Hi, new job. A brand that sells pool gear online wants a cordless robot that vacuums the floor of home pools, 20,000 a year. Think pools up to 10 x 5 m and 3 m deep, floors sloping up to 15 degrees. It doesn't have to climb walls. It should run 1.8 hours on a charge, be sealed to IP68 at that depth, and live with sun and chlorine. It has to hold at least 3 litres and half a kilo of wet leaves and sand, stop grit down to 0.2 mm, and empty without tools. Drain grates and lips up to 8 mm high mustn't stop it.

Owners fish it out by hand or with the hook of an ordinary pool pole (8 to 12 mm thick) while it's still full of water, so count on 200 N there. Out of the water it may weigh 9 kg at most. It ships alone in a courier carton, so keep the bare robot within 540 x 440 x 260 mm and expect the carton to be dropped. No finger, a child's included, should reach anything that spins fast.

Returns are what kills the margin on these. I want every unit's sealing tested before the rest is built around it, and worn brushes must be replaceable at our returns desk with hand tools. It sells for about 450 euros, so it has to leave the factory at around 130. The maker is an injection moulder with a hand assembly line. Their presses shoot one material at a time, and no moulding can be longer than 500 mm.

**Design reasoning**

**What the pool asks**

Three metres of water is 0.29 bar; I design the sealed parts for 0.34. The robot should be light in the hand, yet it must grip a sloping floor under water, where most of its weight is gone. The hardest pull comes at the end: 200 N on the grip with the hull full. The target cost pushes me toward one good set of seals and plain wet bearings elsewhere.

**Pressing a light robot to the floor**

I estimate 7.1 N of weight under water. Foam floats high in the flanks and two steel ballast plates low down keep it upright, and 4.7 N of the weight rests on the front wheels. The pump stands upright, draws through the floor and throws the water out of the lid. At 11.5 m³/h (3.2 l/s) and 1.3 m/s through the grille, the jet presses down with 3.2 x 1.3 = 4.2 N. A sideways outlet would lose this, and replacing it with steel would add about half a kilo to every lift.

A 15 degree slope pulls back with 7.1 x sin 15° = 1.8 N. On the front wheels' 4.7 N alone that needs friction of about 0.4; the jet adds to the grip and the brush takes some away.

Tracks would grip better, but they earn their belts and rollers on walls, which nobody asked for. Two driven wheels of 198 mm and two idle ones of 140 mm steer by skidding. A small 8 W impeller in the right rear axle pushes the tail sideways.

**One dry box for everything that hates water**

Sealing each motor and the battery separately would mean many wet connectors. Instead both drive motors, the pump motor, the pack and the boards share one PC-ABS box with 3.5 mm walls. Only three shafts leave it. Each passes a bored cap with a 6900 bearing on the dry side and two greased lip seals on the wet side.

Water presses the cover down with 0.034 N/mm² x 146 x 177 mm = 880 N, so the cover is ribbed. A 3 mm silicone cord in a 2.3 mm groove is squeezed by 23% under 15 screws.

The pump motor loses about 8 W. It hangs from a turned aluminium flange that the intake water washes, because plastic would hold that heat in.

**Wheels that don't hang on the motor shaft**

A wheel straight on the shaft looks cheaper. But if the full robot lands on one wheel, 200 N acts 56 mm outside the start of the 8 mm shaft end. That gives 11.2 N m and about 220 MPa, and tilts the shaft under its seals.

So each wheel runs on plain bushes on an 11.9 mm stainless stub axle pressed into the tub. There the lever is 19 mm and the stress 200 x 19 / 165 = 23 MPa.

A 17-tooth acetal pinion drives an 85-tooth ring moulded into the wheel. The motor's 110 rpm becomes 22 rpm, or 13.7 m/min, and its 0.6 N m becomes 3 N m before losses; I rate it at 2.5. Even with perfect grip, a wheel needs about 0.35 N m for traction. The brush, estimated at 0.3 N m, adds 0.3 x 85/24 = 1.1.

The presses shoot one material at a time, so the TPU tyre is moulded separately. It is stretched over keys and a barb on the acetal rim.

**A brush from the same pinion**

A third drive motor would need a fourth sealed shaft. The pinion's long teeth also turn a 36-tooth idler and a 24-tooth brush gear, so each half of the brush turns with its own wheel at 78 rpm. The soft fins reach 2 mm below the tyres and sweep 1.25 times as fast as the floor passes. A wall round the gears keeps fingers and larger pebbles out.

**Getting dirt in and keeping it**

The inlet is a 24 x 160 mm slot, 14 mm above the floor, where the flow reaches about 0.8 m/s. A rubber squeegee behind it and two wings beside it steer dirt in, and bend over obstacles. The slot leads up a chimney into a basket with 180 micron mesh on all four sides. A rubber flap shuts when the pump stops.

A filter bag would be cheaper, but it is messier to empty and could be sucked against the pump. The shut lid holds the basket down; one latch frees both.

**Energy for 1.8 hours**

I allow 65 W on average, so 1.8 hours takes 117 Wh. Seven lithium cells in series and two in parallel give 25.2 V x 5 Ah = 126 Wh. A single row of seven would stop after 58 minutes.

The pump needs 0.10 N m plus 0.012 for its seals, against 0.12 rated.

**Lifted by a hook**

The grip is a ribbed ASA channel on two arms at the nose, held by four 4.2 mm screws. It leaves about 28 mm behind the band and 20 mm under it for fingers or a hook. Ribs under the deck carry the pull back and out toward the shell's front screws.

**Materials and moulds at 20,000 a year**

This volume pays for steel moulds, so bosses, snaps, gears and hinge lugs are moulded in rather than added. The hull divides into a tub and a shell; the shell is 452 mm long and fits the press.

The hull, its covers and the wheel faces are ASA for the sun. Duct, guard and board tray sit mostly in the shade and are cheaper ABS. Gears are acetal, which runs wet without grease. The lid is two polycarbonate mouldings welded together. Rubber flaps, strips, rings and patches, mesh and foam are die-cut, and the brush tubes are sawn from PVC profile.

Motors, pack, bearings, seals, sockets, button and screws are bought.

**Leads**

No loose lead passes the box's wall. The side motor plugs into an M8 bulkhead socket and the console into an M12 one, both potted and on O-rings. Leads from the cover are long enough to plug in with it raised 100 mm.

**Build order and service**

1. The box is filled, shut and leak-tested alone. The side motor and the potted console pass their own leak tests.
2. Pump propeller, duct and guard go on top.
3. The tub gets its axles, flaps, side covers, brush and ballast, then the box.
4. Shell, basket and lid follow, then gears and wheels from outside.

To change a brush, the desk takes off the drive wheels, pulls the brush gears and undoes two screws from below. The dry box stays shut.

**Check against the brief**

- Pool of 50 m²: 13.7 m/min x 0.268 m across both brush halves x 108 min is about 400 m², nearly eight passes. Real coverage is to be tested.
- IP68 at 3 m: to be tested.
- 15 degree slope: to be tested.
- 1.8 hours: to be tested. A new pack gives 126 / 65 = 1.9 hours at the average I allow, but only 5 Ah / 3.5 A = 1.4 hours with every motor at its rated current. Ageing shortens both. If the measured draw leaves less than 1.8 hours, the pack needs cells of more than 2.5 Ah.
- 3 litres: met, about 3.2. Half a kilo: to be tested with a clogged mesh. If the mesh blinds completely, the pump's 0.04 bar would put about 41 MPa into posts of 2 mm, too much for PP. The basket's posts are twice as thick, which brings this to 41 / 2² = 10 MPa. The rim above them, 30 mm high and 219 mm long at each end of the basket, takes the load of 78 mm of wall: 0.004 x 78 x 219² / 12 = 1250 N mm, or 62 MPa at 2 mm. So the whole end walls are 4 mm thick, and 62 / 2² = 16 MPa remain. The side walls are still 2 mm thick and take part of this bending at the corners; their stress has to be worked out.
- 0.2 mm grit: met at the mesh, missed at the three air holes on top, through which the pump draws a little unfiltered water. They need flaps that the pump sucks shut and that a little trapped air still lifts, or the robot won't sink; these have to be worked out. The lid, the console and the basket lid seat plastic on plastic; how far warping opens these joints must be measured, and past 0.2 mm they need soft strips. The other gaps are closed by soft parts. Round the chimney and round both pinions nearly 0.4 mm of clearance is left a side. A TPE ring welded under the basket wipes the chimney, and a thin rubber ring turns with each pinion while the suction presses it against the tub. It presses with at most 0.004 N/mm² x 143 mm² = 0.6 N, which even at a friction of 1 takes about 0.005 N m of the motor's 0.6; the rings' drag and wear have to be tested. At the basket lid's two catches the slots would stay open by about 1 mm and the lid's notches over them by about 0.7 mm, so TPE patches cover the slots and TPE fillings the notches.
- Emptying without tools: to be tested. Latch, lid and basket need none, but a thumb has to press the basket lid's catches in through their soft patches.
- 8 mm lips: to be tested. The lowest rigid point, the gear wall, is about 9 mm up and clears them, but to climb one the front wheels need friction of at least 0.43.
- 200 N lift: to be tested; I expect the grip to give about 5 mm. Hook of 8 to 12 mm: met.
- 9 kg: met by estimate, 8 kg.
- Envelope: met, 482 x 392 x 232 mm.
- Fingers: met at the pump, where no gap exceeds 5 mm. At the side nozzle the vanes alone would leave gaps about 12 mm wide at the rim. A ring across the vanes brings these down to 5 mm too; what it costs in side thrust has to be tested. The need is still missed there, because a firm pull on the small wheel draws the nozzle off and bares the impeller. Its snaps must yield only to a tool; how to mould them square and still let a tool reach them has to be worked out. The model below still lacks this and the air holes' flaps, and it can't be released until both are put right.
- Sealing tested first: met for the dry box by the build order. The side motor, button and charging socket are bought sealed and lie outside that test. The potted console and the side motor must each pass a leak test of their own before they are built in, which adds a station to the line.
- Brush change with hand tools: met, though both drive wheels must come off.
- Sun, chlorine and courier drops: to be tested.
- 500 mm moulding limit: met.
- 130 euros: not costed; parts, moulding and labour have to be priced before release. One dry box, the shared brush drive, plain wet bearings and ABS in the shade serve it.

Three other points stay open. The pump motor has only 7% of torque in hand; if the measured load eats that up, the propeller needs less pitch or the motor more torque. Its driver is estimated near 120 °C in the still air of the box, against a shutdown at 150; if a run in the shut box shows it hotter, it needs a heat path to the wall. And 126 Wh is over the 100 Wh up to which lithium parcels travel under lighter rules, so the carton would ship as declared dangerous goods. The brand still has to tell us whether its courier takes that, and at what price.

design.py (build123d, millimetres) builds the pieces and their assembly, and ends with product, the parts list, where each made piece names the folder of its shop programs. Part 1 of 3:

FILE: design.py
"""Cordless four-wheel pool cleaning robot. x forward, y across, z up; the origin is on the floor under the drive axle."""
import functools
import math
from bisect import bisect

from build123d import *


CUT, KEEP = Mode.SUBTRACT, Mode.INTERSECT
SIDES = (-1, 1)  # right (near) and left
WALL = 2.7
DRAFT = 1
FAR = 260  # beyond every piece, for cutters
PIN_DRAFT = 0.6  # of core pins and bores
ROOT = 0.8  # fillet at the roots of ribs, lugs and bosses
SHUT_OFF = 3  # lean of the faces on which a mould's halves shut on each other
PILOT = {2.9: 2.4, 3.5: 2.9, 4.2: 3.5}  # mouths of the cored holes for thread-forming screws
CLEAR = {2: 2.3, 2.9: 3.3, 3: 3.4, 3.5: 3.9, 4: 4.4, 4.2: 4.6}

# Axes
TYRE_R, SMALL_R, WHEELBASE = 99, 70, 267
DRIVE_AXLE, REAR_AXLE = (0, TYRE_R), (-WHEELBASE, SMALL_R)
BRUSH_R, BRUSH_AXLE = 35, (37, 33)  # each fin reaches 2 below the tyres as it passes and is bent back, sweeping 1.25 times as fast as the floor goes by
PUMP_X = -128
LID_HINGE, LID_OPEN = (-362, 162), 100
LATCH_PIVOT, LATCH_TURN = (-64, 211), 18

# Gear train: pinion in the wheel's ring, and pinion, idler, brush gear beside it
MODULE, BACKLASH, GEAR_W = 1.5, 0.3, 8
PINION_TEETH, RING_TEETH, IDLER_TEETH, BRUSH_TEETH = 17, 85, 36, 24
PINION_ANGLE = 220
PINION_OFFSET = MODULE * (RING_TEETH - PINION_TEETH) / 2
PINION_AXLE = (PINION_OFFSET * math.cos(math.radians(PINION_ANGLE)), TYRE_R + PINION_OFFSET * math.sin(math.radians(PINION_ANGLE)))
GEAR_Y, TRAIN_W = 141.5, 7.2  # inner face and width of the brush train
IDLER_END_Y = GEAR_Y + TRAIN_W + 0.4
END_PLAY = 1.6  # at each end of the pinion's teeth, for the scatter of tub, box and shaft
PINION_RING = (16.1, 21, 0.8)  # keeps grit out of the tub: bore, outside, thickness
SHROUD_Y, SHROUD_WALL = 151, 2.3  # the wall round the train keeps fingers and pebbles out


def heading(a, b):
    return math.degrees(math.atan2(b[1] - a[1], b[0] - a[0]))


def polar(centre, radius, angle):
    return centre[0] + radius * math.cos(math.radians(angle)), centre[1] + radius * math.sin(math.radians(angle))


def idler_axle():
    """Where the idler meshes with both its neighbours, below the line between them."""
    a, b, c = MODULE * (PINION_TEETH + IDLER_TEETH) / 2, MODULE * (IDLER_TEETH + BRUSH_TEETH) / 2, math.dist(PINION_AXLE, BRUSH_AXLE)
    return polar(PINION_AXLE, a, heading(PINION_AXLE, BRUSH_AXLE) - math.degrees(math.acos((a * a + c * c - b * b) / (2 * a * c))))


IDLER_AXLE = idler_axle()

# Shell: (x, size) along the body
TAIL_X, NOSE_X, NOSE_Z, SKIRT_Z = -383, 69, 173, 112
DECK_R, DECK_APEX = 1060, (-58, 204)  # the arc that the lid lies on
DECK_HALF, ARCH_Y, SIDE_LEAN = 141.5, 149, 3
HALF_WIDTH = [(TAIL_X, 106), (-381, 111), (-373, 121), (-360, 135), (-345, 152), (-333, 165), (-322, 172), (-300, 175), (-210, 177), (-100, 179), (-40, 182), (20, 182), (50, 179), (NOSE_X, 175)]
CREST = [(TAIL_X, 153.5), (-379, 157), (-371, 161), (-359, 166), (-346, 170), (-334, 167), (-308, 172), (-245, 186), (-169, 199), (-94, 212), (-64, 217), (-35, 219), (-6, 220), (16, 218), (31, 213), (42, 206), (51, 197), (60, 186), (NOSE_X, 170), (73, 162)]
TAIL_DECK = [(TAIL_X, 154), (-379, 159), (-370, 165), (-359, 169), (-349, 170), (-339, 166)]
NOSE_DECK = [(12, 204), (30, 201), (45, 196), (58, 188), (65, 179), (NOSE_X, 170), (73, 160)]
# The scoop in each flank: x, its lower crease, its upper crease, its depth
SCOOP = [(TAIL_X, 147, 150, 1), (-360, 151, 157, 2), (-330, 153, 160, 3), (-300, 160, 167, 4), (-272, 169, 174, 6), (-255, 167, 173, 9), (-235, 155, 165, 10), (-210, 138, 150, 10), (-198, 136, 145, 10),
         (-124, 141, 149, 10), (-112, 147, 162, 10), (-100, 164, 184, 10), (-88, 187, 201, 9), (-72, 204, 210, 6), (-50, 210, 214, 5), (-6, 212, 216, 5), (31, 205, 209, 5), (51, 187, 192, 4), (NOSE_X, 158, 164, 3)]
STATIONS = [TAIL_X, -382, -380.5, -378.5, -376, -373, -369, -365, -360, *range(-355, -330, 5), *range(-330, -130, 10), *range(-130, -60, 5), *range(-60, 40, 10), 38, 45, 51, 56, 60, 63.5, 66.5, NOSE_X]
TAIL_SLOPE = [(TAIL_X, 145), (-320, 126)]  # underside of the tail
REAR_ARCH = [TAIL_SLOPE[1], (-312, 136), (-298, 144), (-270, 148), (-238, 143), (-210, 128)]
FRONT_ARCH = [(-102, 134), (-90, 161), (-59, 192), (-20, 207), (12, 209), (33, 204), (52, 189)]
CAP_X, CAP_Z, SEAM = -343, 148.6, 0.5  # the tail cap's seams
TAIL_DRAINS = [(CAP_X - 3.5, y) for y in (-132, 0, 132)]
CAP_SCREWS, CAP_SEAT_Z = [(-357, y) for y in (-116, -45, 45, 116)], 144
SHELL_SPRUE, SPRUE_HOLE = (-76.5, 0), 6.5
CUP, CUP_Z, CUP_WALL = (-83.5, -50, 18.5, 3), 192.5, 1.8  # shuts the latch's slot and the sprue hole from below
HATCH = (-306, -88, 112, 14)  # opening under the lid: x from, x to, half width, corner
SHELL_SCREW_Y, SHELL_SCREWS = 146.5, [(-304, 148), (-216, 173), (-94, 190), (26, 192)]  # x and seat height

# Lid
FRAME = (-338, -68, 130, 16)
LID_GAP, FRAME_H = 0.8, 9  # above the deck's arc
RAIL_BEAD = (0.9, 4.6)  # along the foot of each side rail: how far it stands out, and its height
STRAP_Y, STRAP_W, KNUCKLE_D = 85, 24, 9.5
HINGE_PIN, LUG_T, STOP = (4, 35), 5.4, (-373.2, -370.2, 160.35)  # the stop of the open lid: x from, x to, height
WINDOW_WALL, WINDOW_HALF = 2.3, 121
WINDOW = [(-316, 3, 104), (-312, 6, 113), (-304, 10, 119), (-290, 12, WINDOW_HALF), (-260, 12, WINDOW_HALF), (-225, 10.5, WINDOW_HALF), (-170, 9.5, WINDOW_HALF), (-120, 10, WINDOW_HALF), (-86, 11.5, WINDOW_HALF), (-73, 12, 117)]  # x, height, half width
LATCH_W, LATCH_PIN, LATCH_SPRING_X, LATCH_TAB_Z = 28, (3, 40), -74.5, 226
PIN_PLAY = 0.3  # the pins run free in the frame, since polycarbonate cracks round a press fit
AIR_HOLES = [(-80, s * 36) for s in SIDES]  # at the window's highest place, so that the robot sinks

# Console and front grip
CONSOLE, CONSOLE_Z = (-55.5, 14, 72, 10), (DECK_APEX[1], 212)
CONSOLE_SCREWS = [(-24, -61), (-24, 61)]
SOCKET_AT, BUTTON_AT, ELECTRODES = (-5, 0), (-26, 36), [(-32, -36), (-16, -36)]  # button and electrodes
POT, POT_Z = (-40, -8, -46, -22, 4), 194  # resin seals the electrodes' terminals and the splices of the console's leads
GRIP_HALF, GRIP_SEAT_Z, ARM_Y, ARM_HALF, GRIP_RIB = 108, 172, 62.5, 9.4, 2.4
GRIP_SCREWS = [(x, s * ARM_Y) for s in SIDES for x in (36, 59.5)]
HAND_X, HAND_WELL = 26, [(43, 147, 8), (49, GRIP_SEAT_Z, 4), (74, GRIP_SEAT_Z, 1.5), (75, 182, 8), (86, 194, 4), (88, 215)]  # the room behind and under the grip: its back, and half of its section
WELL_RIB, WELL_RIB_Z = 2, 171  # ribs between hand well and deck: their root, and the height of their foot
BACK_RIB, SIDE_RIB = (70, -75), (57, 134)  # y of one, and the x at which it runs out; x of the other, and the y at which it runs out

# Side covers: x, z and corner radius
COVER_Y, COVER_DEPTH = 177, 30
COVER = [(-166, 29, 11), (-109, 32, 11), (-107, 90, 200), (-102.5, 133.4, 1.5), (-208, 127.5, 1), (-176, 104, 45)]
COVER_NOTCH, COVER_NICK = [(-143.5, 25), (-129.5, 26), (-133, 36, 1), (-140, 35.6, 1)], (-149, 29)
LABEL = [(-158, 39, 4), (-120, 41, 4), (-119, 119, 2), (-125, 125, 2), (-178, 122, 2), (-182, 115, 2), (-167, 93, 50)]
LABEL_RECESS, LABEL_T = 0.6, 0.25
FLAP_SCREWS, COVER_SCREW = [(-150, 72), (-124, 72)], (-143, 116)

# Drive wheels, from their inner face outward
WHEEL_Y, SPOKES, SPOKE_PHASE, LUGS = 152, 12, 14.5, 36
RIM_R, RIM_W, CARCASS_R, TYRE_W, FACE_R, WINDOW_R = 91, 31, 95, 34, 86.6, 79.3
HUB_W, WEB_Z, AXLE_D, BUSH_BORE, BUSH = 27, (9, 12), 11.9, 12.08, (14, 9, 20)  # bush: outside, length, flange
RIM_KEYS, HOOKS, BEAD_Z = 12, 6, 3.5

# Small wheels, from the axle's flange outward
SMALL_Y, SLOTS, SLOT_PHASE, VANES = 150, 12, 10.5, 7
TUBE_R, TUBE_BORE_R, TUBE_L, NOZZLE_R, NOZZLE_BORE_R = 19.7, 17, 36, 22.5, 15
AXLE_FLANGE_T, AXLE_SCREW_R, AXLE_SCREW_ANGLES, BARB_Z = 3, 26.5, (90, 210, 330), 27.5
SIDE_MOTOR, SIDE_MOTOR_HOLES, SIDE_LEAD = (20, 16, 3, 9), [(-6, 0), (6, 0)], (0, -5)  # can, length, shaft, shaft length
LEAD_AT, LEAD_D, PLUG_HOLE = (REAR_AXLE[0] + SIDE_LEAD[0], REAR_AXLE[1] + SIDE_LEAD[1]), 3.6, 12  # the side motor's plug passes axle and tub

# Tub
TUB_WALL, TUB_HALF, FLOOR_Z, SNOUT_Z, HOOD_Z = 3, 138, 36, 14, 72
TUB_BACK, TUB_FRONT = [(SNOUT_Z - 2, -296), (40, -309), (85, -313), (130, -326), (215, -328)], 52  # the rear wall: z, x
RIM_GAP, RIM_TAPE = 2.1, 3  # a foam strip on the rim keeps the pump from drawing past the basket
TUB_RIBS, TUB_GATE = (-212, -178, -88), (-130, 0)
OUTER_RIBS, CREASE = (-308, -251), (-232, -165, 98)  # on the side walls: x of two upright ribs; x from, x to and z of a level one
VENT, VENT_PEGS, VENT_HOLE, VENT_T = (-20, 4, 193.6, 197), [(-16, 188), (0, 188)], 3.8, 0.8  # x from, x to, z from, z to
SADDLE_Y, SADDLE_HALF = 106, 18
INLET = (-277, -253, 80, 6)
CHIMNEY_Z = 52
SQUEEGEE, WING = (230, (-105, -35, 35, 105)), (46, (-12, 12))  # length, and the places of the tabs
STRIP_T, STRIP_FREE, STRIP_ROOT, TAB_W = 2, 10, 4, 8
STRIPS = [((-287, 0), 90, SQUEEGEE), *(((-252.5, s * 107.5), s * 65, WING) for s in SIDES)]  # middle and heading: one behind the inlet, and two that lead debris to its open front
VALVES, VALVE_D = [(-270, s * 118) for s in SIDES], 28  # they empty the tub's lowest part
DRAIN = (-152, -122, 44, 62)  # x from, x to, z from, z to
FLAP_T = 1.5
BASE, BASE_Z = (-212, -64, 141, 4), 30
BASE_SCREWS = [(x, s * 120) for s in SIDES for x in (-195, -100)]
BALLAST = (115, 48, 3.04)
FLOAT, FLOAT_T = [(-204, 138, 5), (-106, 143, 5), (-106, 194, 5), (-204, 182, 5)], 12
FLOAT_PEGS, FLOAT_HOLE = [(-185, 162), (-125, 162)], 6
BRACKET_SCREWS, BRACKET_PAD = [(BRUSH_AXLE[0] - 13, 0), (BRUSH_AXLE[0] + 10, 0)], 3  # from below, between the halves of the brush

# Brush
TUBE_AF, PLUG_AF, RING_W, RINGS, FINS, BRUSH_Y, JOURNAL_D, STUB_D = 24, 19, 32, 4, 8, 6, 24, 8

# Dry box
BOX, BOX_Z, BOX_WALL, FLANGE_W, FLANGE_T = (-157, -11, 88.5, 12), (43, 132), 3.5, 13, 4
BOX_RIB, BOX_GATE = 3.5, (-75, 20)
BOX_SCREWS = [(x, s * y, s * turn) for s in SIDES for x, y, turn in ((-164.5, 18, 180), (-164.5, 54, 180), (-158.8, 90.3, 135), (-113, 96, 90), (-67, 96, 90), (-9.2, 90.3, 45), (-3.5, 46, 0))] + [(-3.5, 0, 0)]  # x, y and the way out
BOX_MOUNTS = [(x, s * 109) for s in SIDES for x in (-163, -72)]
CORD, GROOVE = 3, (3.9, 2.3)  # gasket, and its groove's width and depth
MOTOR_Y, MOTOR_PCD, MOTOR_BOSS_D, SHAFT_D, SHAFT_FLAT, SHAFT_L, FLAT_L = 83, 28, 22, 8, 7, 47, 16
GEAR_MOTOR, PUMP_MOTOR = (36, 30, 28), (45, 42)  # diameter and lengths
WELL_H, WELL_R, CAP_SCREW_R, CAP_T = 13, 17.8, 26, 2.8  # the well's rim is measured from the motor's face
BEARING, SEAL, SEAT_FIT, O_RING = (10, 22, 6), (9, 19, 5), 0.04, (35, 2)  # 6900; two lip seals a shaft; their seats are so much smaller
BOND_PLAY = 0.03  # of the bearing on its shaft, for the retaining compound
SHOULDER_D, BEARING_Z, SPIGOT_L, CAP_BOSS_D, SEAL_Z = 12, 10, 3, 27, 6.5  # the bearing's place is measured from the motor's face, the seals' from the well's rim
PUMP_Z, PUMP_FLANGE_R, PUMP_RING, FLANGE_TAP = 137, 34, (58, 2), (3, 8.5, 11)  # the pump motor's face; thread, its depth and the drill's
BATTERY, BATTERY_X, PAD_T = (70, 134, 40), -111, 3.5
TRAY, TRAY_Z, TRAY_POSTS, BOARD_Z, BOARD_T = (-136, -18, 81, 6), 89, [(x, s * y) for s in SIDES for x, y in ((-118, 75), (-66, 52))], 97.5, 1.6
MAIN_BOARD, POWER_BOARD, BOARD_X, BOARD_INSET = (78, 102, -29), (78, 40, 60), -60, 4  # length, width, y of the middle
MOTOR_PLUGS = {name: (26, y) for name, y in zip(("side", "pump", "right", "left"), (-36, -12, 12, 36))}  # on the main board
MAIN_PLUGS = {"power": (-20, 43), "link": (-5.5, 46.5)}
POWER_PLUGS = {"battery": (-24, 8), "power": (-20, -11), "link": (12, -15), "console": (34, 0)}
VOLTS, LINK = 25.2, ("HOLD", "BUTTON", "LAMP", "CHARGE_ON", "CHARGER", "THERMISTOR", "ELECTRODE", "GND")  # the lead between the boards
BULKHEADS, BULKHEAD_D, BULKHEAD_H, BULKHEAD_RING = [(-112, s * 58) for s in SIDES], 16, 4, (18, 1.5)  # sockets for the side motor and the console, under the hatch
PROPELLER_R, DUCT_R, DUCT_Z, DUCT_SCREW_R, DUCT_SCREW_ANGLES = 32, 33, (166, 200), 43, (0, 120, 240)
CAGE_BARS, CAGE_Z, GUARD_RINGS = 33, 144.5, (7.8, 14.4, 21, 27.6)  # no gap before or behind the propeller is wider than 5
GUARD_SCREWS, GUARD_Z, GUARD_TOP = [(0, -41.5), (0, 41.5)], 194, 208  # from the pump's axis
JET_SEAL = (66.6, 75, 4)  # foam between the guard and the lid: bore, outside, free thickness

# Basket
BASKET, BASKET_Z, BASKET_WALL, BASKET_DRAFT, SLEEVE_Z, MESH_T = (-303.5, -173, 109.5, 10), (42, 178), 2, 1, 72, 0.3
MESH_Z, FLAP_POSTS, FLAP_ROOT, FLAP_LIFT = (52, 148), [(-287, y) for y in (-60, 0, 60)], -282, 60
FLAP_SEAT_Z, CATCH_Z, CATCH_W = SLEEVE_Z + FLAP_T - 0.2, BASKET_Z[1] - 19, 26
BASKET_MORE = 2  # the end walls and the posts in the sides are so much thicker, for the pump's suction on a blinded mesh
BASKET_ROOM = (BASKET[0] + BASKET_MORE, BASKET[1] - BASKET_MORE, BASKET[2], BASKET[3] - BASKET_MORE)
CHIMNEY_RING, PATCH_T = (1.85, 7.5, 1), 0.5  # ring: how far its inner and outer edges lie outside the inlet's outline, and its thickness


def slope(angle):
    return math.tan(math.radians(angle))


def curve(table, x, column=1):
    """A smooth value at x from a table of rows, which never overshoots them."""
    xs, ys = [row[0] for row in table], [row[column] for row in table]
    rates = [(b - a) / (q - p) for a, b, p, q in zip(ys, ys[1:], xs, xs[1:])]
    slopes = [rates[0], *(2 * a * b / (a + b) if a * b > 0 else 0 for a, b in zip(rates, rates[1:])), rates[-1]]
    k = min(max(bisect(xs, x) - 1, 0), len(rates) - 1)
    h = xs[k + 1] - xs[k]
    t = min(max((x - xs[k]) / h, 0), 1)
    return (1 + 2 * t) * (1 - t) ** 2 * ys[k] + t * (1 - t) ** 2 * h * slopes[k] + t * t * (3 - 2 * t) * ys[k + 1] + t * t * (t - 1) * h * slopes[k + 1]


def outline(corners, inset=0.0):
    """A closed wire through corners (x, y) or (x, y, radius), moved inward by inset."""
    points = [Vector(*c[:2]) for c in corners]
    sense = math.copysign(1, sum(a.cross(b).Z for a, b in zip(points, points[1:] + points[:1])))
    ends = []
    for k, corner in enumerate(corners):
        come, go = (points[k] - points[k - 1]).normalized(), (points[(k + 1) % len(points)] - points[k]).normalized()
        turn = math.atan2(come.cross(go).Z, come.dot(go))
        left = Vector(0, 0, 1).cross(come + go).normalized()
        tip = points[k] + left * (sense * inset / math.cos(turn / 2))
        radius = max(corner[2] - inset * sense * math.copysign(1, turn), 0.3) if len(corner) > 2 else 0
        run = radius * math.tan(abs(turn) / 2)
        ends.append((tip - come * run, tip + left * math.copysign(radius / math.cos(turn / 2) - radius, turn), tip + go * run, radius))
    edges = []
    for k, (start, middle, end, radius) in enumerate(ends):
        edges.append(Edge.make_line(ends[k - 1][2], start))
        if radius:
            edges.append(Edge.make_three_point_arc(start, middle, end))
    return Wire(edges)


def stack(corners, *levels, plane=Plane.XY):
    """A solid ruled through one outline at several levels (height, inset)."""
    return Solid.make_loft([plane * Pos(0, 0, z) * outline(corners, inset) for z, inset in levels], ruled=True)


def prism(corners, start, end, draft=DRAFT, inset=0.0, plane=Plane.XY):
    """The outline at the height start, drawn to the height end and narrowing by draft."""
    return stack(corners, (start, inset), (end, inset + abs(end - start) * slope(draft)), plane=plane)


def rectangle(x0, x1, y0, y1, radius=0):
    return [(x, y, radius) if radius else (x, y) for x, y in ((x0, y0), (x1, y0), (x1, y1), (x0, y1))]


def plan(x0, x1, half, radius=0):
    """A rectangle that is symmetric about the middle plane."""
    return rectangle(x0, x1, -half, half, radius)


def hexagon(across_flats):
    return [polar((0, 0), across_flats / math.sqrt(3), 60 * k) for k in range(6)]


def across(corners, y0=-FAR, y1=FAR, inset=0.0):
    """A side outline (x, z) drawn from y0 to y1."""
    return Solid.extrude(Plane.XZ.offset(-y0) * Face(outline(corners, inset)), (0, y1 - y0, 0))


def along(corners, x0, x1, inset=0.0):
    """An outline (y, z) drawn from x0 to x1."""
    return Solid.extrude(Plane.YZ.offset(x0) * Face(outline(corners, inset)), (x1 - x0, 0, 0))


def turned(*corners):
    """A section (radius, z) turned about z."""
    return Solid.revolve(Plane.XZ * Face(outline(corners)), 360, Axis.Z)


def peg(at, d, start, end, draft=DRAFT, plane=Plane.XY):
    """A round boss or hole: diameter d at the height start, narrowing by draft toward the height end."""
    base = Plane(plane.from_local_coords((*at, start)), plane.x_dir, plane.z_dir * math.copysign(1, end - start))
    length = abs(end - start)
    return Solid.make_cone(d / 2, d / 2 - length * slope(draft), length, base) if draft else Solid.make_cylinder(d / 2, length, base)


def pilot(at, screw, start, end, plane=Plane.XY):
    """The cored hole for a thread-forming screw, which enters at the height start."""
    return peg(at, PILOT[screw], start, end, PIN_DRAFT, plane)


def blended(result, radius, *shapes):
    """The union, difference or overlap of the shapes, with a fillet wherever their faces meet."""
    return result.fillet(radius, new_edges(*shapes, combined=result))


def eased(shape, radius, end=0):
    """The shape with a fillet round its lowest face, or with end -1 round its highest."""
    return shape.fillet(radius, shape.faces().sort_by(Axis.Z)[end].edges())


def rooted(shape, radius, height, way):
    """A wall or boss with a fillet where it leaves a level face at that height, upward (way 1) or downward (-1); the fillet's bed lies inside that face."""
    low, high = shape.bounding_box().min, shape.bounding_box().max
    bed = prism(rectangle(low.X - radius - 0.2, high.X + radius + 0.2, low.Y - radius - 0.2, high.Y + radius + 0.2), height, height - way * 1.2, 0)
    return blended(shape + bed, radius, shape, bed)


def ring_of(shape, count, phase=0.0):
    return [shape.rotate(Axis.Z, phase + 360 * k / count) for k in range(count)]


def both(*shapes):
    """The shapes and their mirror images on the other side of the robot."""
    return [copy for shape in shapes for copy in (shape, shape.mirror(Plane.XZ))]


def arc_z(x, above=0.0):
    return DECK_APEX[1] - DECK_R + math.sqrt((DECK_R + above) ** 2 - (x - DECK_APEX[0]) ** 2)


def under_arc(above):
    """All that lies lower than so far above the deck's arc."""
    a, b, c = [Vector(x, -FAR, arc_z(x, above)) for x in (-440, DECK_APEX[0], 20)]
    low = [c, Vector(c.X, -FAR, 60), Vector(a.X, -FAR, 60), a]
    return Solid.extrude(Face(Wire([Edge.make_three_point_arc(a, b, c), *map(Edge.make_line, low, low[1:])])), (0, 2 * FAR, 0))


def hump(corners, blends):
    """A symmetric section across the body from the corners of its left half, foot first; blends: how far each corner is rounded, back and on."""
    mirrored = lambda p: Vector(p.X, -p.Y, p.Z)
    toward = lambda p, q, size: p + (q - p) * (0.4 * math.tanh(5 * size / (q - p).length))
    poles = [corners[0]]
    for before, corner, after, (back, on) in zip(corners, corners[1:], [*corners[2:], mirrored(corners[-1])], blends):
        poles += [*([toward(corner, before, back)] if back else []), corner, *([toward(corner, after, on)] if on else [])]
    flank = Edge.make_bspline(poles, [0, 0, *range(len(poles) - 1), len(poles) - 2, len(poles) - 2], 2)
    return Wire([flank, Edge.make_line(poles[-1], mirrored(poles[-1])), flank.mirror(Plane.XZ), Edge.make_line(mirrored(poles[0]), poles[0])])


def belt(wheels, inset=0.0):
    """The closed wire round three circles (centre, radius) in a bent row, of which the middle one is the largest."""
    a, b, c = wheels
    loop = [a, b, c, b]
    normals = [heading(tuple(p), tuple(q)) - math.degrees(math.acos((r - s) / (q - p).length)) for (p, r), (q, s) in zip(loop, loop[1:] + loop[:1])]
    at = lambda k, angle: polar(tuple(loop[k % 4][0]), loop[k % 4][1] - inset, angle)
    edges = []
    for k, (come, go) in enumerate(zip(normals[-1:] + normals, normals)):
        edges += [Edge.make_three_point_arc(at(k, come), at(k, come + (go - come) % 360 / 2), at(k, go)), Edge.make_line(at(k, go), at(k + 1, go))]
    return Wire(edges)


def gear_face(teeth, inner=False, inset=0.0):
    """Involute teeth of 20 degrees, one of them on +x. inner: the room inside a ring gear, whose lobes are the ring's gaps."""
    pitch = MODULE * teeth / 2
    base = pitch * math.cos(math.radians(20))
    root, tip = (pitch - 0.85 * MODULE, pitch + 1.25 * MODULE) if inner else (pitch - 1.25 * MODULE - inset, pitch + MODULE - inset)
    involute = lambda r: math.tan(math.acos(base / r)) - math.acos(base / r)
    half = lambda r: math.degrees((math.pi * MODULE + (BACKLASH if inner else -BACKLASH) - 4.5 * inset) / (4 * pitch) + involute(pitch) - involute(max(r, base)))
    radii, edges = (max(root, base), pitch, tip), []
    for k in range(teeth):
        rise, fall, following = ([polar((0, 0), r, 360 * n / teeth + way * half(r)) for r in (root, *radii)] for n, way in ((k, -1), (k, 1), (k + 1, -1)))
        foot = [Edge.make_line(*rise[:2]), Edge.make_line(*fall[:2])] if root < base else []
        edges += [*foot, Edge.make_three_point_arc(*rise[1:]), Edge.make_line(rise[3], fall[3]), Edge.make_three_point_arc(*fall[1:]), Edge.make_line(fall[0], following[0])]
    return Face(Wire(edges))


# ---------------------------------------------------------------- shell, lid and covers

DECK = [*TAIL_DECK, *((x, arc_z(x)) for x in range(-330, -60, 30)), DECK_APEX, *NOSE_DECK]


def shell_section(x, wall):
    under = lambda table: min(curve(table, x + wall * math.sin(k / 10)) - wall * math.cos(k / 10) for k in range(-12, 13))  # a ball rolled under the skin
    half, crest, deck = under(HALF_WIDTH), under(CREST), under(DECK)
    sunk = curve(CREST, x) - crest - wall / 2
    low, high, depth = curve(SCOOP, x, 1) - sunk, curve(SCOOP, x, 2) - sunk, curve(SCOOP, x, 3)
    side = lambda z: half - (z - SKIRT_Z) * slope(SIDE_LEAN)
    gutter = DECK_HALF - max(0, 172 - half) + 0.9 * wall
    corners = [(half, SKIRT_Z - wall), (side(low), low), (side(high) - depth, high), (side(crest) - depth, crest), (gutter + 4.5, crest), (gutter, deck)]
    lean = slope(2) * max(0, (CAP_X - x) / (CAP_X - TAIL_X))  # draft on the tail's end
    return hump([Vector(x + lean * (z - CAP_Z), y, z) for y, z in corners], [(1.5, 1.2), (1.2, 1.5), (10 - wall, 10 - wall), (2, 0), (0, 2)])


@functools.cache
def shell_body(wall=0.0):
    """The shell's outer shape, or what lies that far under its skin."""
    return Solid.make_loft([shell_section(x + wall * max(0.1, (CAP_X - x) / (CAP_X - TAIL_X)), wall) for x in reversed(STATIONS)])


def tail_slope_z(x):
    (x0, z0), (x1, z1) = TAIL_SLOPE
    return z0 + (x - x0) * (z1 - z0) / (x1 - x0)


def under_tail(lift, x1, half):
    return across([(-440, 60), (x1, 60), (x1, tail_slope_z(x1) + lift), (-440, tail_slope_z(-440) + lift)], -half, half)


@functools.cache
def under_shell(lift=0.0):
    """What is cut from the shell's lower edge: tail slope, wheel arches and nose."""
    rear, front = ([(x, z + lift) for x, z in arch] for arch in (REAR_ARCH, FRONT_ARCH))
    with BuildPart() as cutter:
        with BuildSketch(Plane.XZ.offset(ARCH_Y)):
            with BuildLine():
                Spline(rear)
                Line(rear[-1], front[0])
                Spline(front)
                Polyline(front[-1], (62, 197 + lift), (130, 197 + lift), (130, 60), (rear[0][0], 60), rear[0])
            make_face()
        extrude(amount=FAR - ARCH_Y, dir=(0, -1, 0))
        mirror(about=Plane.XZ)
        add(under_tail(lift, TAIL_SLOPE[1][0], FAR))
        add(across(rectangle(40, 130, 60, NOSE_Z + lift), -ARCH_Y, ARCH_Y))
    return cutter.part


def cap_room(inset=0.0):
    """The place of the tail cap, in the top of the tail."""
    return across([(-440, CAP_Z), (CAP_X, CAP_Z, 2), (CAP_X + 1, 160, 10), (CAP_X + 4, 169), (CAP_X + 4.5, 200), (-440, 200)], inset=inset)


def hatch(inset, start=150, end=225):
    """The opening under the lid, wider toward the top."""
    return prism(plan(*HATCH), end, start, DRAFT, inset - 0.8 + (225 - end) * slope(DRAFT))


def trough(inset=0.0):
    """The room in the tail under its cap."""
    side = [(x, half - 2.2) for x, half in HALF_WIDTH if x < CAP_X + 12]
    walls = prism([*((x, -y) for x, y in reversed(side)), *side], CAP_Z + 1, 125, inset=WALL + inset)
    return (walls & across([(-440, 120), (CAP_X - 0.5 - inset, 120), (CAP_X - inset, CAP_Z + 1), (-440, CAP_Z + 1)])) - under_tail(WALL + inset, CAP_X, FAR)


def hand_well(inset=0.0):
    """Fingers and the hook of a pool pole pass round the grip here; the grip's arms stand on its ledges."""
    section = [*HAND_WELL, *((-y, *rest) for y, *rest in reversed(HAND_WELL))]
    well = along(section, 0, 120, inset) & across([(HAND_X + 1.5, 130), (130, 130), (130, 230), (HAND_X - 1, 230)], inset=inset)
    return well.fillet(WALL / 2 - inset, well.faces().sort_by(Axis.X)[0].edges().sort_by(Axis.Z)[:-1])


def well_ribs():
    """Carry the front grip's pull from the hand well back along the deck, and out toward the shell's screws."""
    (y, x_end), (x, y_end), half, top, ledge_y = BACK_RIB, SIDE_RIB, WELL_RIB / 2, DECK_APEX[1] - 1, HAND_WELL[2][0]
    back = across([(x_end, top), (x_end, arc_z(x_end, 0.4 - WALL)), (HAND_X, WELL_RIB_Z), (HAND_X, top)]) & prism(rectangle(-100, 40, y - half, y + half), top, 160, PIN_DRAFT)
    side = along([(ledge_y, WELL_RIB_Z), (y_end, curve(DECK, x) - WALL / 2), (y_end, top), (ledge_y, top)], 40, 80) & prism(plan(x - half, x + half, FAR), top, 160, PIN_DRAFT)
    return [Compound(both(rib)) & shell_body(WALL / 2) for rib in (back, side)]


LUG_YS = [STRAP_Y + s * (STRAP_W / 2 + 0.3 + LUG_T / 2) for s in SIDES]


def lug_eye(y):
    """The hinge pin's eye, cored from below through the floor of the tail."""
    (x, z), r = LID_HINGE, HINGE_PIN[0] / 2 + 0.15
    spread = lambda height: (z - height) * slope(SHUT_OFF)
    side = [(x - r - spread(134), 134), (x + r + spread(134), 134), (x + r + spread(z + r), z + r, r - 0.1), (x - r - spread(z + r), z + r, r - 0.1)]
    return across(side) & prism(plan(x - 5, x + 5, LUG_T / 2 + 0.1), z + r + 0.5, 133, -SHUT_OFF).moved(Pos(0, y))


def hinge_block():
    """The stop with a saddle under the knuckle, and two lugs for the pin."""
    (x, z), (back, front, height) = LID_HINGE, STOP
    plate = lambda side, y, half: across(side) & prism(plan(-380, -335, half), 130, 170, PIN_DRAFT).moved(Pos(0, y))
    lug = [(back - 0.3, 130), (back, height - 0.5), (x - 5, z + 5.5, 6), (x + 8, z + 5.5), (CAP_X + 3.5, z + 1), (CAP_X + 1, 130)]
    saddle = [(front - 1, 130), (front - 1, z - 3.5), (x + 3.5, z - 3.5), (x + 4, 130)]
    stop = prism(rectangle(back - 0.3, front + 0.3, *LUG_YS), 130, height, PIN_DRAFT)
    seat = plate(saddle, STRAP_Y, 1.4) - peg(LID_HINGE, KNUCKLE_D + 0.4, -FAR, FAR, 0, Plane.XZ)
    stop, seat, *lugs = [part - under_tail(WALL / 2, CAP_X + 5, FAR) for part in (stop, seat, *[plate(lug, y, LUG_T / 2 + 0.3) for y in LUG_YS])]
    return blended(stop + seat, ROOT, stop, seat), lugs


def make_shell():
    bulkhead = across([(-440, 60), (CAP_X + 1.4, 60), (CAP_X + WALL, CAP_Z), (CAP_X + 3.8, 160), (CAP_X + 7, 169), (CAP_X + 7.5, 200), (-440, 200)])  # ties the tail's floor to the deck
    with BuildPart() as shell:
        add(shell_body())
        room = shell_body(WALL) - bulkhead
        add(room.fillet(WALL / 2, room.edges().sort_by_distance((CAP_X, 0, CAP_Z + 15))[:1]), mode=CUT)
        add(under_shell(), mode=CUT)
        add([cap_room(), eased(trough(), WALL / 2)], mode=CUT)
        add((hatch(-WALL) & under_arc(LID_GAP - 0.05)) - under_arc(-7))  # coaming that the lid rests on
        fillet([edge for edge in shell.edges(Select.NEW) if edge.center().Z < arc_z(edge.center().X, -WALL / 2)], WALL / 2)
        add(hatch(0), mode=CUT)
        posts = [peg((x, SHELL_SCREW_Y), 7, z, 222, -0.7) for x, z in SHELL_SCREWS]
        (post_x, post_z), foot = SHELL_SCREWS[0], tail_slope_z(CAP_X) + 1.5
        stay = lambda y, *edge: across([(CAP_X + 1, foot), *edge, (edge[-1][0], 180), (CAP_X + 5.5, 180), (CAP_X + 5.5, 169), (CAP_X + 2.5, 160)]) & prism(plan(-350, -290, 1.9), 180, 130, 0.55).moved(Pos(0, y))
        add(Compound(both(*[stay(y, (CAP_X + 5, foot), (-329, 160)) for y in LUG_YS])) & shell_body(WALL / 2))  # lead the hinges' load forward
        fillet(shell.edges(Select.NEW), ROOT)
        add(Compound(both(*posts)) & shell_body(WALL / 2))
        add(Compound(both(stay(SHELL_SCREW_Y, (CAP_X + 6, foot), (post_x - 8, post_z + 0.5), (post_x, post_z + 0.5)))) & shell_body(WALL / 2))
        add(hand_well(-WALL) & across([(0, 130), (56.5, 130), (57.5, 162), (65, GRIP_SEAT_Z - WALL), (65.6, 210), (0, 210)]) & shell_body(WALL / 2))
        fillet(shell.edges(Select.NEW).filter_by_position(Axis.Z, NOSE_Z + 1, FAR), WALL / 2)
        back_ribs, side_ribs = well_ribs()
        add(back_ribs)
        fillet(shell.edges(Select.NEW), ROOT)
        add(side_ribs)
        add(hand_well(), mode=CUT)
        add([peg(at, 7.5, CONSOLE_Z[0], 192) for at in CONSOLE_SCREWS])
        stop, lugs = hinge_block()
        add(both(stop) + [peg(at, 13, 130, CAP_SEAT_Z + WALL) - under_tail(WALL / 2, CAP_X, FAR) for at in CAP_SCREWS])
        fillet(shell.edges(Select.NEW), ROOT)
        add(both(*lugs))
        add(both(*map(lug_eye, LUG_YS)) + [peg(at, 4, 140, 130, 0) for at in TAIL_DRAINS], mode=CUT)
        add([peg(at, 8.4, 128, CAP_SEAT_Z) for at in CAP_SCREWS], mode=CUT)
        add([peg(at, CLEAR[3.5], 130, CAP_Z, 0) for at in CAP_SCREWS] + [peg(at, CLEAR[4.2], GRIP_SEAT_Z - WALL, GRIP_SEAT_Z, 0) for at in GRIP_SCREWS], mode=CUT)
        add([pilot((x, s * SHELL_SCREW_Y), 3.5, z, curve(CREST, x) - 5.5) for s in SIDES for x, z in SHELL_SCREWS], mode=CUT)
        add([pilot(at, 3.5, CONSOLE_Z[0], 194) for at in CONSOLE_SCREWS], mode=CUT)
        add(prism(plan(-44, 8, 50, 6), 208, 198), mode=CUT)  # under the console
        add(prism(plan(LATCH_PIVOT[0] + 1.4, LATCH_PIVOT[0] + 9.3, LATCH_W / 2 + 1, 1), 208, 198), mode=CUT)  # the latch catches here
        add(peg(SHELL_SPRUE, SPRUE_HOLE, 198, 208, 0), mode=CUT)  # the sprue is drilled out under the lid
    return shell.part


def make_catch_cup():
    """Keeps the pump from drawing through the latch's slot; its post finds the sprue hole."""
    with BuildPart() as cup:
        add(eased(prism(plan(*CUP), DECK_APEX[1], CUP_Z), 1.5 * CUP_WALL))
        add(eased(prism(plan(*CUP), DECK_APEX[1] + 1, CUP_Z + CUP_WALL, inset=CUP_WALL), CUP_WALL / 2), mode=CUT)
        add(under_arc(-WALL), mode=KEEP)
        add(peg(SHELL_SPRUE, SPRUE_HOLE - 0.1, CUP_Z + 1, DECK_APEX[1] - 1, PIN_DRAFT))
        fillet(cup.edges(Select.NEW), CUP_WALL / 2 - 0.1)
        add(peg(SHELL_SPRUE, 3, CUP_Z, DECK_APEX[1] - 1 - CUP_WALL, PIN_DRAFT), mode=CUT)
    return cup.part


def make_tail_cap():
    with BuildPart() as cap:
        add(shell_body() & cap_room(SEAM))
        add(shell_body(WALL), mode=CUT)
        add(Compound([peg(at, 7, CAP_SEAT_Z + WALL, 175, -0.7) for at in CAP_SCREWS]) & shell_body(WALL / 2))
        add([pilot((x, y), 3.5, CAP_SEAT_Z + WALL, curve(DECK if abs(y) < STRAP_Y else CREST, x) - 3.8) for x, y in CAP_SCREWS], mode=CUT)
        add(both(prism(rectangle(STOP[0] - 4.5, CAP_X + 8, LUG_YS[0] - LUG_T / 2 - 0.5, LUG_YS[1] + LUG_T / 2 + 0.5), 152, 180, -1)), mode=CUT)  # for the hinges
        keepers = [prism(plan(LID_HINGE[0] - 4.5, LID_HINGE[0] + 4.5, 1.1), 170, LID_HINGE[1] - 3).moved(Pos(0, STRAP_Y + s * (HINGE_PIN[1] / 2 + 2.1))) for s in SIDES]
        add(Compound(both(*keepers)) & shell_body(WALL / 2))  # hold the hinge pins endwise
    return cap.part


STRAP = [(LID_HINGE[0] - 2, LID_HINGE[1]), (-361, 176, 7), (-347, 186.5, 20), (-326, 189), (-325.7, 178), (-335.9, 175.2), (-336.5, 183.8), (-346, 182.5, 16), (-356.8, 174.5, 9), (LID_HINGE[0] + 4.7, LID_HINGE[1])]
STRAP_WEB = [(LID_HINGE[0], LID_HINGE[1] - 2), (-359.5, 175), (-346.5, 184), (-334, 185), (-334, 169), (-342, 168.5)]
WEB_Y, WEB_T = 7.8, 3.4  # from the strap's middle


def strap_flanks():
    """Between the sides of the mould's steel that forms a strap's underside."""
    edge = [(STRAP_W / 2 + 0.2 + (186 - z) * slope(SHUT_OFF), z) for z in (100, 186)]
    return along([(STRAP_Y + s * half, z) for s in SIDES for half, z in edge[::s]], -440, -300)


def rail_ribs():
    """Make the frame's rear rail stiff against twisting between the straps and the side rails."""
    back, front = FRAME[0] + 2, HATCH[0] - 1
    ys = (STRAP_Y - WEB_Y - 25, STRAP_Y - WEB_Y, STRAP_Y + WEB_Y, STRAP_Y + WEB_Y + 24)
    lines = [((back, y), (front, y)) for y in ys[1:3]] + [((back, a), (front, b)) for a, b in (ys[:2], ys[1::-1], ys[2:], ys[:1:-1])]
    rib = lambda a, b: Pos(*a) * Rot(0, 0, heading(a, b)) * prism(plan(-0.5, math.dist(a, b) + 0.5, WEB_T / 2), 184, 164, PIN_DRAFT)
    return [(rib(*line) & under_arc(FRAME_H - 1)) for line in lines]


def make_lid_frame():
    lx, lz = LATCH_PIVOT
    with BuildPart() as frame:
        add(prism(plan(*FRAME), 160, 220) & under_arc(FRAME_H))
        add(prism(plan(FRAME[0] + 1, FRAME[1] - 1, FRAME[2] + RAIL_BEAD[0], FRAME[3]), 160, 220) & under_arc(RAIL_BEAD[1]))
        add((prism(plan(*FRAME), 160, 220, inset=WALL) - hatch(-WALL)) & under_arc(FRAME_H - WALL), mode=CUT)
        add(both(*rail_ribs()))
        add([under_arc(LID_GAP), hatch(0)], mode=CUT)
        y0, y1 = STRAP_Y - STRAP_W / 2, STRAP_Y + STRAP_W / 2
        add(both(prism(plan(FRAME[0] - 2, -335.9, FAR), 178, 160, -DRAFT) & strap_flanks()), mode=CUT)  # the mould reaches the straps' undersides here
        knuckle = peg(LID_HINGE, KNUCKLE_D, -y0, -y1, 0, Plane.XZ)
        foot = peg((-327, STRAP_Y), 17, 174, 193, 3) - under_arc(FRAME_H - 1)
        nose = prism(rectangle(-327, -317.5, STRAP_Y - 1.6, STRAP_Y + 1.6, 1), 174, 190.5, 2) - under_arc(FRAME_H - 1)
        webs = [across(STRAP_WEB) & prism(plan(-370, -330, WEB_T / 2 + 0.1), 186, 158, PIN_DRAFT).moved(Pos(0, STRAP_Y + s * WEB_Y)) for s in SIDES]
        waist = [(-370, STRAP_W / 2), (-343, STRAP_W / 2), (-336.3, 9.9), (-320, 9.9)]
        strap = across(STRAP) & prism([*((x, STRAP_Y - y) for x, y in waist), *((x, STRAP_Y + y) for x, y in reversed(waist))], 161, 190, PIN_DRAFT, 0.02)
        add(both(strap, knuckle, foot, nose, *webs))
        add(both(prism(rectangle(-337, -327, STRAP_Y - WEB_Y + WEB_T / 2 + 0.1, STRAP_Y + WEB_Y - WEB_T / 2 - 0.1), 165, 184.8, PIN_DRAFT)), mode=CUT)
        add(both(peg((-327, STRAP_Y), 11.5, 170, 190.3, 3), peg(LID_HINGE, HINGE_PIN[0] + PIN_PLAY, -y0, -y1, 0, Plane.XZ)), mode=CUT)
        add(both(across([(lx - 6, lz - 4.5), (lx + 4.5, lz - 4.5, 4), (lx + 4.5, lz + 4.5, 4), (lx - 6, lz + 4.5, 3)], LATCH_W / 2 + 0.5, LATCH_W / 2 + 4.5)))  # ears of the latch
        add(peg(LATCH_PIVOT, LATCH_PIN[0] + PIN_PLAY, -30, 30, 0, Plane.XZ), mode=CUT)
        add([peg((LATCH_SPRING_X, 0), 8, 211.5, 213.5), peg((LATCH_SPRING_X, 0), 3.6, 213.5, 216.5, 3)])  # spring seat
    return frame.part


@functools.cache
def window_body(wall=0.0):
    def section(x):
        steep = math.hypot(1, curve(WINDOW, x + 0.5) - curve(WINDOW, x - 0.5) + 0.1)
        foot, high, half = arc_z(x, FRAME_H) - wall * steep, curve(WINDOW, x), curve(WINDOW, x, 2) - 1.1 * wall
        ridge = curve([(-316, 0.3), (-240, 0.3), (-200, 2), (-73, 3)], x)
        corners = [(half + 0.6, foot - 5), (half - 1, foot + 0.55 * (high - ridge)), (half - 26, foot + 0.9 * (high - ridge)), (62, foot + high - ridge), (54, foot + high)]
        return hump([Vector(x - slope(5) * (z - foot) * max(0, (x + 100) / 27), y, z) for y, z in corners], [(3, 8), (10, 10), (3, 3), (3, 3)])

    first, last = WINDOW[0][0] + wall, WINDOW[-1][0] - wall
    return Solid.make_loft([section(x) for x in (first, -311, -308, -304, -298, -290, *range(-280, -90, 15), -90, -82, last)])


def latch_bay(inset=0.0):
    return prism(plan(-85, -40, LATCH_W / 2 + 6, 4), 205, 235, -2, inset)


def window_collar():
    """Squeezes the jet's seal."""
    foot = GUARD_TOP + 0.7 * JET_SEAL[2]
    return turned((DUCT_R + 1.1, foot), (DUCT_R + 3.4, foot), (DUCT_R + 3.6, 226), (DUCT_R + 0.9, 226)).moved(Pos(PUMP_X, 0))


def window_room():
    """Under the window, round the latch's bay and the collar."""
    collar, root = window_collar(), WINDOW_WALL / 2
    room = window_body(WINDOW_WALL) - under_arc(FRAME_H - 2) - latch_bay(-WINDOW_WALL)
    room = room.fillet(root, [edge for edge in room.edges() if edge.center().X > HATCH[1] - 2 and edge.center().Z > 217.5])  # the top of the front wall and of the bay
    left = room - collar
    return left.fillet(root, new_edges(room, collar, combined=left).sort_by(SortBy.LENGTH)[-1:])


def make_lid_window():
    top = lambda x: arc_z(x, FRAME_H) + curve(WINDOW, x)
    with BuildPart() as window:
        add(window_body() - latch_bay())
        details = [peg((PUMP_X, 0), 14, top(PUMP_X) - 1.5, top(PUMP_X) + 4, 12)]  # hub of the outlet grille
        details += [prism(rectangle(x - 1.3, x + 1.3, s * 35 - 13, s * 35 + 13), top(x) - 1.2, top(x) + 2.2, 8) for x in (-231, -224, -217) for s in SIDES]  # finger ribs
        pad = Plane((-170, 42, top(-170)), z_dir=(-0.1, 0, 1), x_dir=(1, 0, 0.1))
        details += both(prism(rectangle(-15, 15, -7, 7, 6.5), -1, 2.1, 25, plane=pad))  # thumb pads
        add(details)
        add([window_room(), under_arc(FRAME_H) - window_collar(), peg((PUMP_X, 0), 9, 210, top(PUMP_X) + 1.7, 6)], mode=CUT)
        with BuildSketch(Plane((PUMP_X, 0, 208))):  # outlet grille
            for outer, inner in ((DUCT_R, 22.5), (20, 9.5)):
                Circle(outer)
                Circle(inner, mode=CUT)
            with PolarLocations(0, 3, 30, 180):
                Rectangle(3 * DUCT_R, WALL, mode=CUT)
        extrude(amount=25, mode=CUT)
        add([peg(at, 3.5, 215, 230, 0) for at in AIR_HOLES], mode=CUT)
    return window.part


def make_latch():
    x, z = LATCH_PIVOT
    heel = FRAME[1] - (z - 5.4 - 160) * slope(DRAFT)  # rests on the frame's front edge
    hook = [(x + 1.8, z - 5.6), (x + 1.8, z - 10), (x - 0.6, z - 10), (x - 0.6, z - 11), (x + 2.6, z - 15), (x + 4.4, z - 15, 0.8)]  # bears ahead of the pin, so a pull on the lid draws it shut
    side = [*hook, (x + 4.4, z + 2, 3), (x + 1, z + 4.8), (x + 1, LATCH_TAB_Z + 3, 3), (x - 15, LATCH_TAB_Z + 3, 2), (x - 16, LATCH_TAB_Z), (x - 2.2, LATCH_TAB_Z, 1), (x - 2.2, z + 4.5),
            (x - 3.6, z + 2, 2), (x - 3.6, z - 2.5), (heel, z - 4.2), (heel, z - 5.4)]
    with BuildPart() as latch:
        add(stack(side, (-LATCH_W / 2, 0.15), (0, 0), (LATCH_W / 2, 0.15), plane=Plane.XZ))
        add(peg((LATCH_SPRING_X, 0), 3.6, LATCH_TAB_Z + 1, LATCH_TAB_Z - 2.5, 6))  # spring seat
        add([peg(LATCH_PIVOT, LATCH_PIN[0] + 0.5, s * LATCH_W / 2, s * 4, PIN_DRAFT, Plane.XZ) for s in SIDES], mode=CUT)
        add(peg(LATCH_PIVOT, LATCH_PIN[0], -4, 4, 0, Plane.XZ), mode=CUT)  # grips the pin
    return latch.part


def console_body(wall=0.0):
    low, top = CONSOLE_Z
    with BuildPart() as body:
        add(stack(plan(*CONSOLE), (low - wall, wall), (top - 1.5 - wall, wall + 0.5), (top - wall, wall + 2)))
        add(stack(plan(CONSOLE[0] + 1, -44, 44, 4), (low - wall, wall), (219 - wall, wall + 0.8), (221 - wall, wall + 2.6)))  # rest for the fingers at the latch
        if not wall:
            fillet(body.edges(Select.NEW).filter_by_position(Axis.Z, top - 0.1, top), 1)
    return body.part


def pot_room(mouth):
    return eased(prism(rectangle(*POT), CONSOLE_Z[1] - 2, mouth, -DRAFT), 1, -1)


def make_console():
    low, top = CONSOLE_Z
    with BuildPart() as console:
        add(console_body())
        add(console_body(2), mode=CUT)
        add([peg(at, 11, top - 1, low) for at in CONSOLE_SCREWS] + [prism(rectangle(*POT), top - 1, POT_Z, inset=-2)])
        fillet(console.edges(Select.NEW), 1)
        add(pot_room(POT_Z), mode=CUT)
        add(peg((CONSOLE[0] + 6.3, 0), 2.5, top, 225, 0), mode=CUT)  # the air under the deck leaves here
        add([peg(at, 7.6, top, low + 2.5) for at in CONSOLE_SCREWS] + [peg(at, CLEAR[3.5], low, top, 0) for at in CONSOLE_SCREWS], mode=CUT)
        add([peg(at, 16.2, low, top, 0) for at in (SOCKET_AT, BUTTON_AT)] + [peg(at, CLEAR[3], low, top, 0) for at in ELECTRODES], mode=CUT)
    return console.part


def make_potting():
    """Poured with the console on its back."""
    roof = CONSOLE_Z[1] - 2
    with BuildPart() as resin:
        add(pot_room(POT_Z + 1.5))
        add([part for at in ELECTRODES for part in (peg(at, 3, roof, roof - 8, 0), prism(hexagon(5.5), roof, roof - 2.4, 0).moved(Pos(*at)))], mode=CUT)
    return resin.part


def make_socket_cap():
    with BuildPart() as cap:
        add(turned((9.8, 0), (12, 0), (11.8, 7, 1.5), (0, 7), (0, 4.5), (9.72, 4.5)))
        add(stack([(-9, 6), (9, 6), (7, 20, 3), (-4, 20, 6)], (-1.2, 0), (1.2, 0), plane=Plane.YZ) & prism(plan(-1.2, 1.2, 12), 5, 21, 1))  # the fin that it is pulled by
    return cap.part


GRIP = [(55, 194.5), (67.5, 194, 7), (77, 168), (74, 168), (65.5, 191, 5), (55, 191.5)]


def grip_pocket(x0, x1, y0, y1):
    """A pocket between the grip's ribs, open below and rounded in every corner."""
    under, foot = GRIP[-1][1], GRIP[3][1]
    pocket = prism(rectangle(x0, x1, y0, y1), under, GRIP_SEAT_Z - 1, -PIN_DRAFT) & across([(0, foot), *GRIP[3:], (0, under)])
    sides = pocket.faces().filter_by(lambda face: abs(face.normal_at().Z) < 0.1)
    return pocket.fillet(GRIP_RIB / 2, sides.edges().filter_by_position(Axis.Z, GRIP_SEAT_Z, FAR))

def make_front_grip():
    """The band is the front of a channel, which two ribbed arms carry."""
    (back, top), under, tail, ahead = GRIP[0], GRIP[-1][1], HAND_X + 3, 90
    inner, outer, (rear, front) = ARM_Y - ARM_HALF, ARM_Y + ARM_HALF, (x for x, y in GRIP_SCREWS[:2])

    def with_arms(half):
        left = [(ahead, half), (back, half), (back, outer), (tail, outer), (tail, inner), (back, inner, GRIP_RIB / 2)]
        return [*left, *((x, -y, *rest) for x, y, *rest in reversed(left))]

    with BuildPart() as grip:
        add(across([*GRIP, (0, under), (0, top)]) & prism(with_arms(GRIP_HALF), 160, 200, 0))
        add(prism(with_arms(outer + 2), under, GRIP_SEAT_Z, PIN_DRAFT) & across([(0, GRIP_SEAT_Z), (74, GRIP_SEAT_Z), (66, under + 1), (0, under + 1)]))
        pockets = [grip_pocket(back + 2.9, ahead, y0 + GRIP_RIB / 2, y1 - GRIP_RIB / 2) for y0, y1 in ((0, inner / 2), (inner / 2, inner + GRIP_RIB / 2))]
        pockets += [grip_pocket(x0, x1, inner + GRIP_RIB, outer - GRIP_RIB) for x0, x1 in ((tail - 5, rear - GRIP_RIB / 2), (rear + GRIP_RIB / 2, front - 3), (front, ahead))]
        add(both(*pockets, grip_pocket(back - 5, ahead, outer, outer + 8)), mode=CUT)
        add([peg(at, 9, under + 1, GRIP_SEAT_Z, PIN_DRAFT) for at in GRIP_SCREWS])
        add([pilot(at, 4.2, GRIP_SEAT_Z, under) for at in GRIP_SCREWS], mode=CUT)
    return grip.part


def tub_y(z, inside=False):
    """The tub's side wall at that height."""
    return TUB_HALF + (z - FLOOR_Z) * slope(DRAFT) - inside * TUB_WALL


def cover_notch(more=0.0):
    """The drained water leaves here; it narrows toward the tub."""
    return prism(COVER_NOTCH, COVER_Y + 1, COVER_Y - COVER_DEPTH - 2, SHUT_OFF, -0.45 - more)


def make_right_side_cover():
    """Lies in the side view, with z outward."""
    edge, face = COVER_Y - COVER_DEPTH, COVER_Y
    bosses = [(at, tub_y(at[1]) + 0.05) for at in (*FLAP_SCREWS, COVER_SCREW)]
    with BuildPart() as cover:
        add(stack(COVER, (edge, 0), (face - 3, 0.5), (face, 3.5)))
        add(stack(COVER, (edge - 1, 2.4), (face - 4.2, 2.9), (face - 2.9, 4.2)), mode=CUT)
        add(prism(LABEL, face + 1, face - LABEL_RECESS, 20, -1.2), mode=CUT)
        add(cover_notch(), mode=CUT)
        add(peg(COVER_NICK, 3.6, edge - 1, face + 1, -0.7), mode=CUT)
        add([peg(at, 7.2, seat, face - 2, -0.7) for at, seat in bosses])
        add([prism(plan(x - 6.5, x + 6.5, 0.7), seat + FLAP_T - 0.25, face - 2, -0.55).moved(Pos(0, z)) for (x, z), seat in bosses[:2]])  # ribs that hold the drain flap
        add([pilot(at, 4.2, seat, face - 4) for at, seat in bosses], mode=CUT)
    return cover.part


def make_left_side_cover():
    with BuildPart() as cover:
        add(make_right_side_cover())
        mirror(about=Plane.XY, mode=Mode.REPLACE)
    return cover.part


def make_label():
    with BuildPart() as label:
        extrude(Face(outline(LABEL)), LABEL_T, dir=(0, 0, 1))
    return label.part


# ---------------------------------------------------------------- wheels

def rim_r(z):
    return RIM_R + (RIM_W / 2 - z) * slope(0.6)


def rim_bead():
    """The barb round the rim's inner edge."""
    return [(rim_r(BEAD_Z) + 0.7, BEAD_Z), (rim_r(BEAD_Z) + 0.7, BEAD_Z + 0.4), (rim_r(BEAD_Z + 1.3), BEAD_Z + 1.3)]


def rim_keys(start=BEAD_Z, more=0.0):
    return ring_of(prism(rectangle(RIM_R - 1.5, RIM_R + 1.2, -2, 2), start, 22, 1, -more), RIM_KEYS)


def make_tyre():
    """Stretched over the rim until the barb snaps into its groove."""
    mid = (TYRE_W + 1.5) / 2
    lug = [(CARCASS_R - 1.5, -6.3), (TYRE_R, -5, 1.6), (TYRE_R, 5, 1.6), (CARCASS_R - 1.5, 6.3)]
    with BuildPart() as tyre:
        add(turned(*reversed(rim_bead()), (rim_r(BEAD_Z), BEAD_Z), (rim_r(BEAD_Z) + 0.5, 1.5), (CARCASS_R - 0.3, 1.5), (CARCASS_R, mid), (CARCASS_R - 0.2, TYRE_W, 2), (FACE_R + 0.5, TYRE_W), (FACE_R + 0.4, RIM_W), (rim_r(RIM_W), RIM_W)))
        add(ring_of(prism(lug, mid, TYRE_W - 2.5), LUGS, 3 - SPOKE_PHASE))
        add(ring_of(prism(lug, mid, 3.5), LUGS, -SPOKE_PHASE))  # the inner row is set off a little
        add(rim_keys(1, 0.1), mode=CUT)
    return tyre.part


def make_wheel_body():
    """Hub, web, rim and ring gear."""
    low, high = WEB_Z
    ring_r, seat_r, root = MODULE * RING_TEETH / 2 + 4.8, BUSH[0] / 2 - 0.04, (high - low) / 2
    with BuildPart() as body:
        add(turned((seat_r, 0), (9.9, 0), (10, low, root), (ring_r - 8, low), (ring_r - 8, low - GEAR_W), (ring_r, low - GEAR_W), (ring_r + 0.15, low, root), (88, low, root), (88.2, BEAD_Z), *rim_bead(),
                   (rim_r(RIM_W), RIM_W), (88.3, RIM_W), (88, high, root), (10, high, root), (9.8, HUB_W), (seat_r, HUB_W), (seat_r, HUB_W - BUSH[1]), (6.5, HUB_W - BUSH[1]), (6.4, HUB_W / 2), (6.5, BUSH[1]), (seat_r, BUSH[1])))
        add(extrude(gear_face(RING_TEETH, True).rotate(Axis.Z, PINION_ANGLE - SPOKE_PHASE), low, dir=(0, 0, 1), mode=Mode.PRIVATE) - peg((0, 0), 30, -1, low + 1, 0), mode=CUT)
        add(ring_of(prism(plan(9, 89, 1), high - 0.5, HUB_W, 0.8), HOOKS, 180 / SPOKES) + rim_keys())
        add(ring_of(prism(plan(70.3, 75.3, 3.5), low - 1, high + 1, 0), HOOKS), mode=CUT)  # for the face's hooks
    return body.part


SPOKE = [(20, -2.6), (56, -5.4, 70), (79, -12.4, 7), (86, -5), (86, 5), (79, 12.4, 7), (56, 5.4, 70), (20, 2.6)]
FACE_WALL, CROWN_R = 2.2, 600


def face_dish(sunk=0.0):
    """The wheel face without its spokes, or the room under it."""
    foot = HUB_W - sunk
    return turned((0, foot), (FACE_R - sunk, foot), (FACE_R - 0.15 - sunk, 33.6 - sunk), (83 - sunk / 2, 35.3 - sunk), (78, 35.8 - sunk), (75.5, 34.6 - sunk), (27.5 - sunk, 38.3 - sunk), (26.5 - sunk, 42.4 - sunk), (23 - sunk / 2, 44 - sunk), (0, 44 - sunk))


def face_spokes(sunk=0.0):
    top = Pos(0, 0, 43.4 - sunk - CROWN_R) * Solid.make_sphere(CROWN_R, angle1=78).rotate(Axis.Z, 180)
    limit = turned((22, 31.5), (71.5, 31.5), (71.2, 45), (22, 45)) if sunk else turned((22, 33), (85.2, 33), (85.1, 34.2), (62, 45), (22, 45))
    crown = top & limit.rotate(Axis.Z, 180)
    return ring_of(prism(SPOKE, 31, 44, 3, 0.8 * sunk - 0.3) & crown, SPOKES)


def face_windows():
    return ring_of(prism(plan(WINDOW_R - 4.5, WINDOW_R + 4.5, 7.2, 4.4), 40, WEB_Z[0] - 0.2, 0.5), SPOKES)


def hook_taper():
    """Between the flanks of a hook's arm, which widens toward its root."""
    return prism(plan(68, WINDOW_R + 1, 4), 37.5, 6, SHUT_OFF)


def make_wheel_face():
    slit = lambda *points: [prism([(x, s * y) for x, y in points], 28, 42, 0) for s in SIDES]
    with BuildPart() as face:
        add([face_dish(), *face_spokes()])
        add([face_dish(FACE_WALL), *face_spokes(FACE_WALL)], mode=CUT)
        arm = prism(plan(72.6, 75.6, 5), 37.5, 6, 0.6) & hook_taper()
        barb = across([(73.5, WEB_Z[0] - 0.2), (76.1, WEB_Z[0] - 0.2), (76.05, 8), (74.6, 5), (73.5, 5)], -2.3, 2.3)
        add(ring_of(arm + barb, HOOKS))
        add(face_windows(), mode=CUT)
        slits = slit((33, 3.7), (47.5, 4.85), (47.5, 6.05), (33, 4.9)) + slit((51, 5.3), (61, 7.15), (72, 10.35), (71.6, 11.5), (60.7, 8.35), (51, 6.5))
        add([copy for cutter in slits for copy in ring_of(cutter, SPOKES)], mode=CUT)  # drain slits beside the spokes
        add(turned((0, 43.5), (21.3, 43.5), (22.3, 44.1), (0, 44.1)), mode=CUT)  # the hub's sunk field
        pry = Rot(0, 0, 3.5 * 360 / SPOKES)
        add(pry * prism(plan(26, 31, 3.3), 37, 42.2, 3))
        add(pry * prism(plan(24.5, 29.8, 2.5), 45, 41, 3), mode=CUT)  # a blade levers the face off here
        add(peg((0, 0), 5, 40, 45, 0), mode=CUT)  # a key reaches the axle screw here
    return face.part
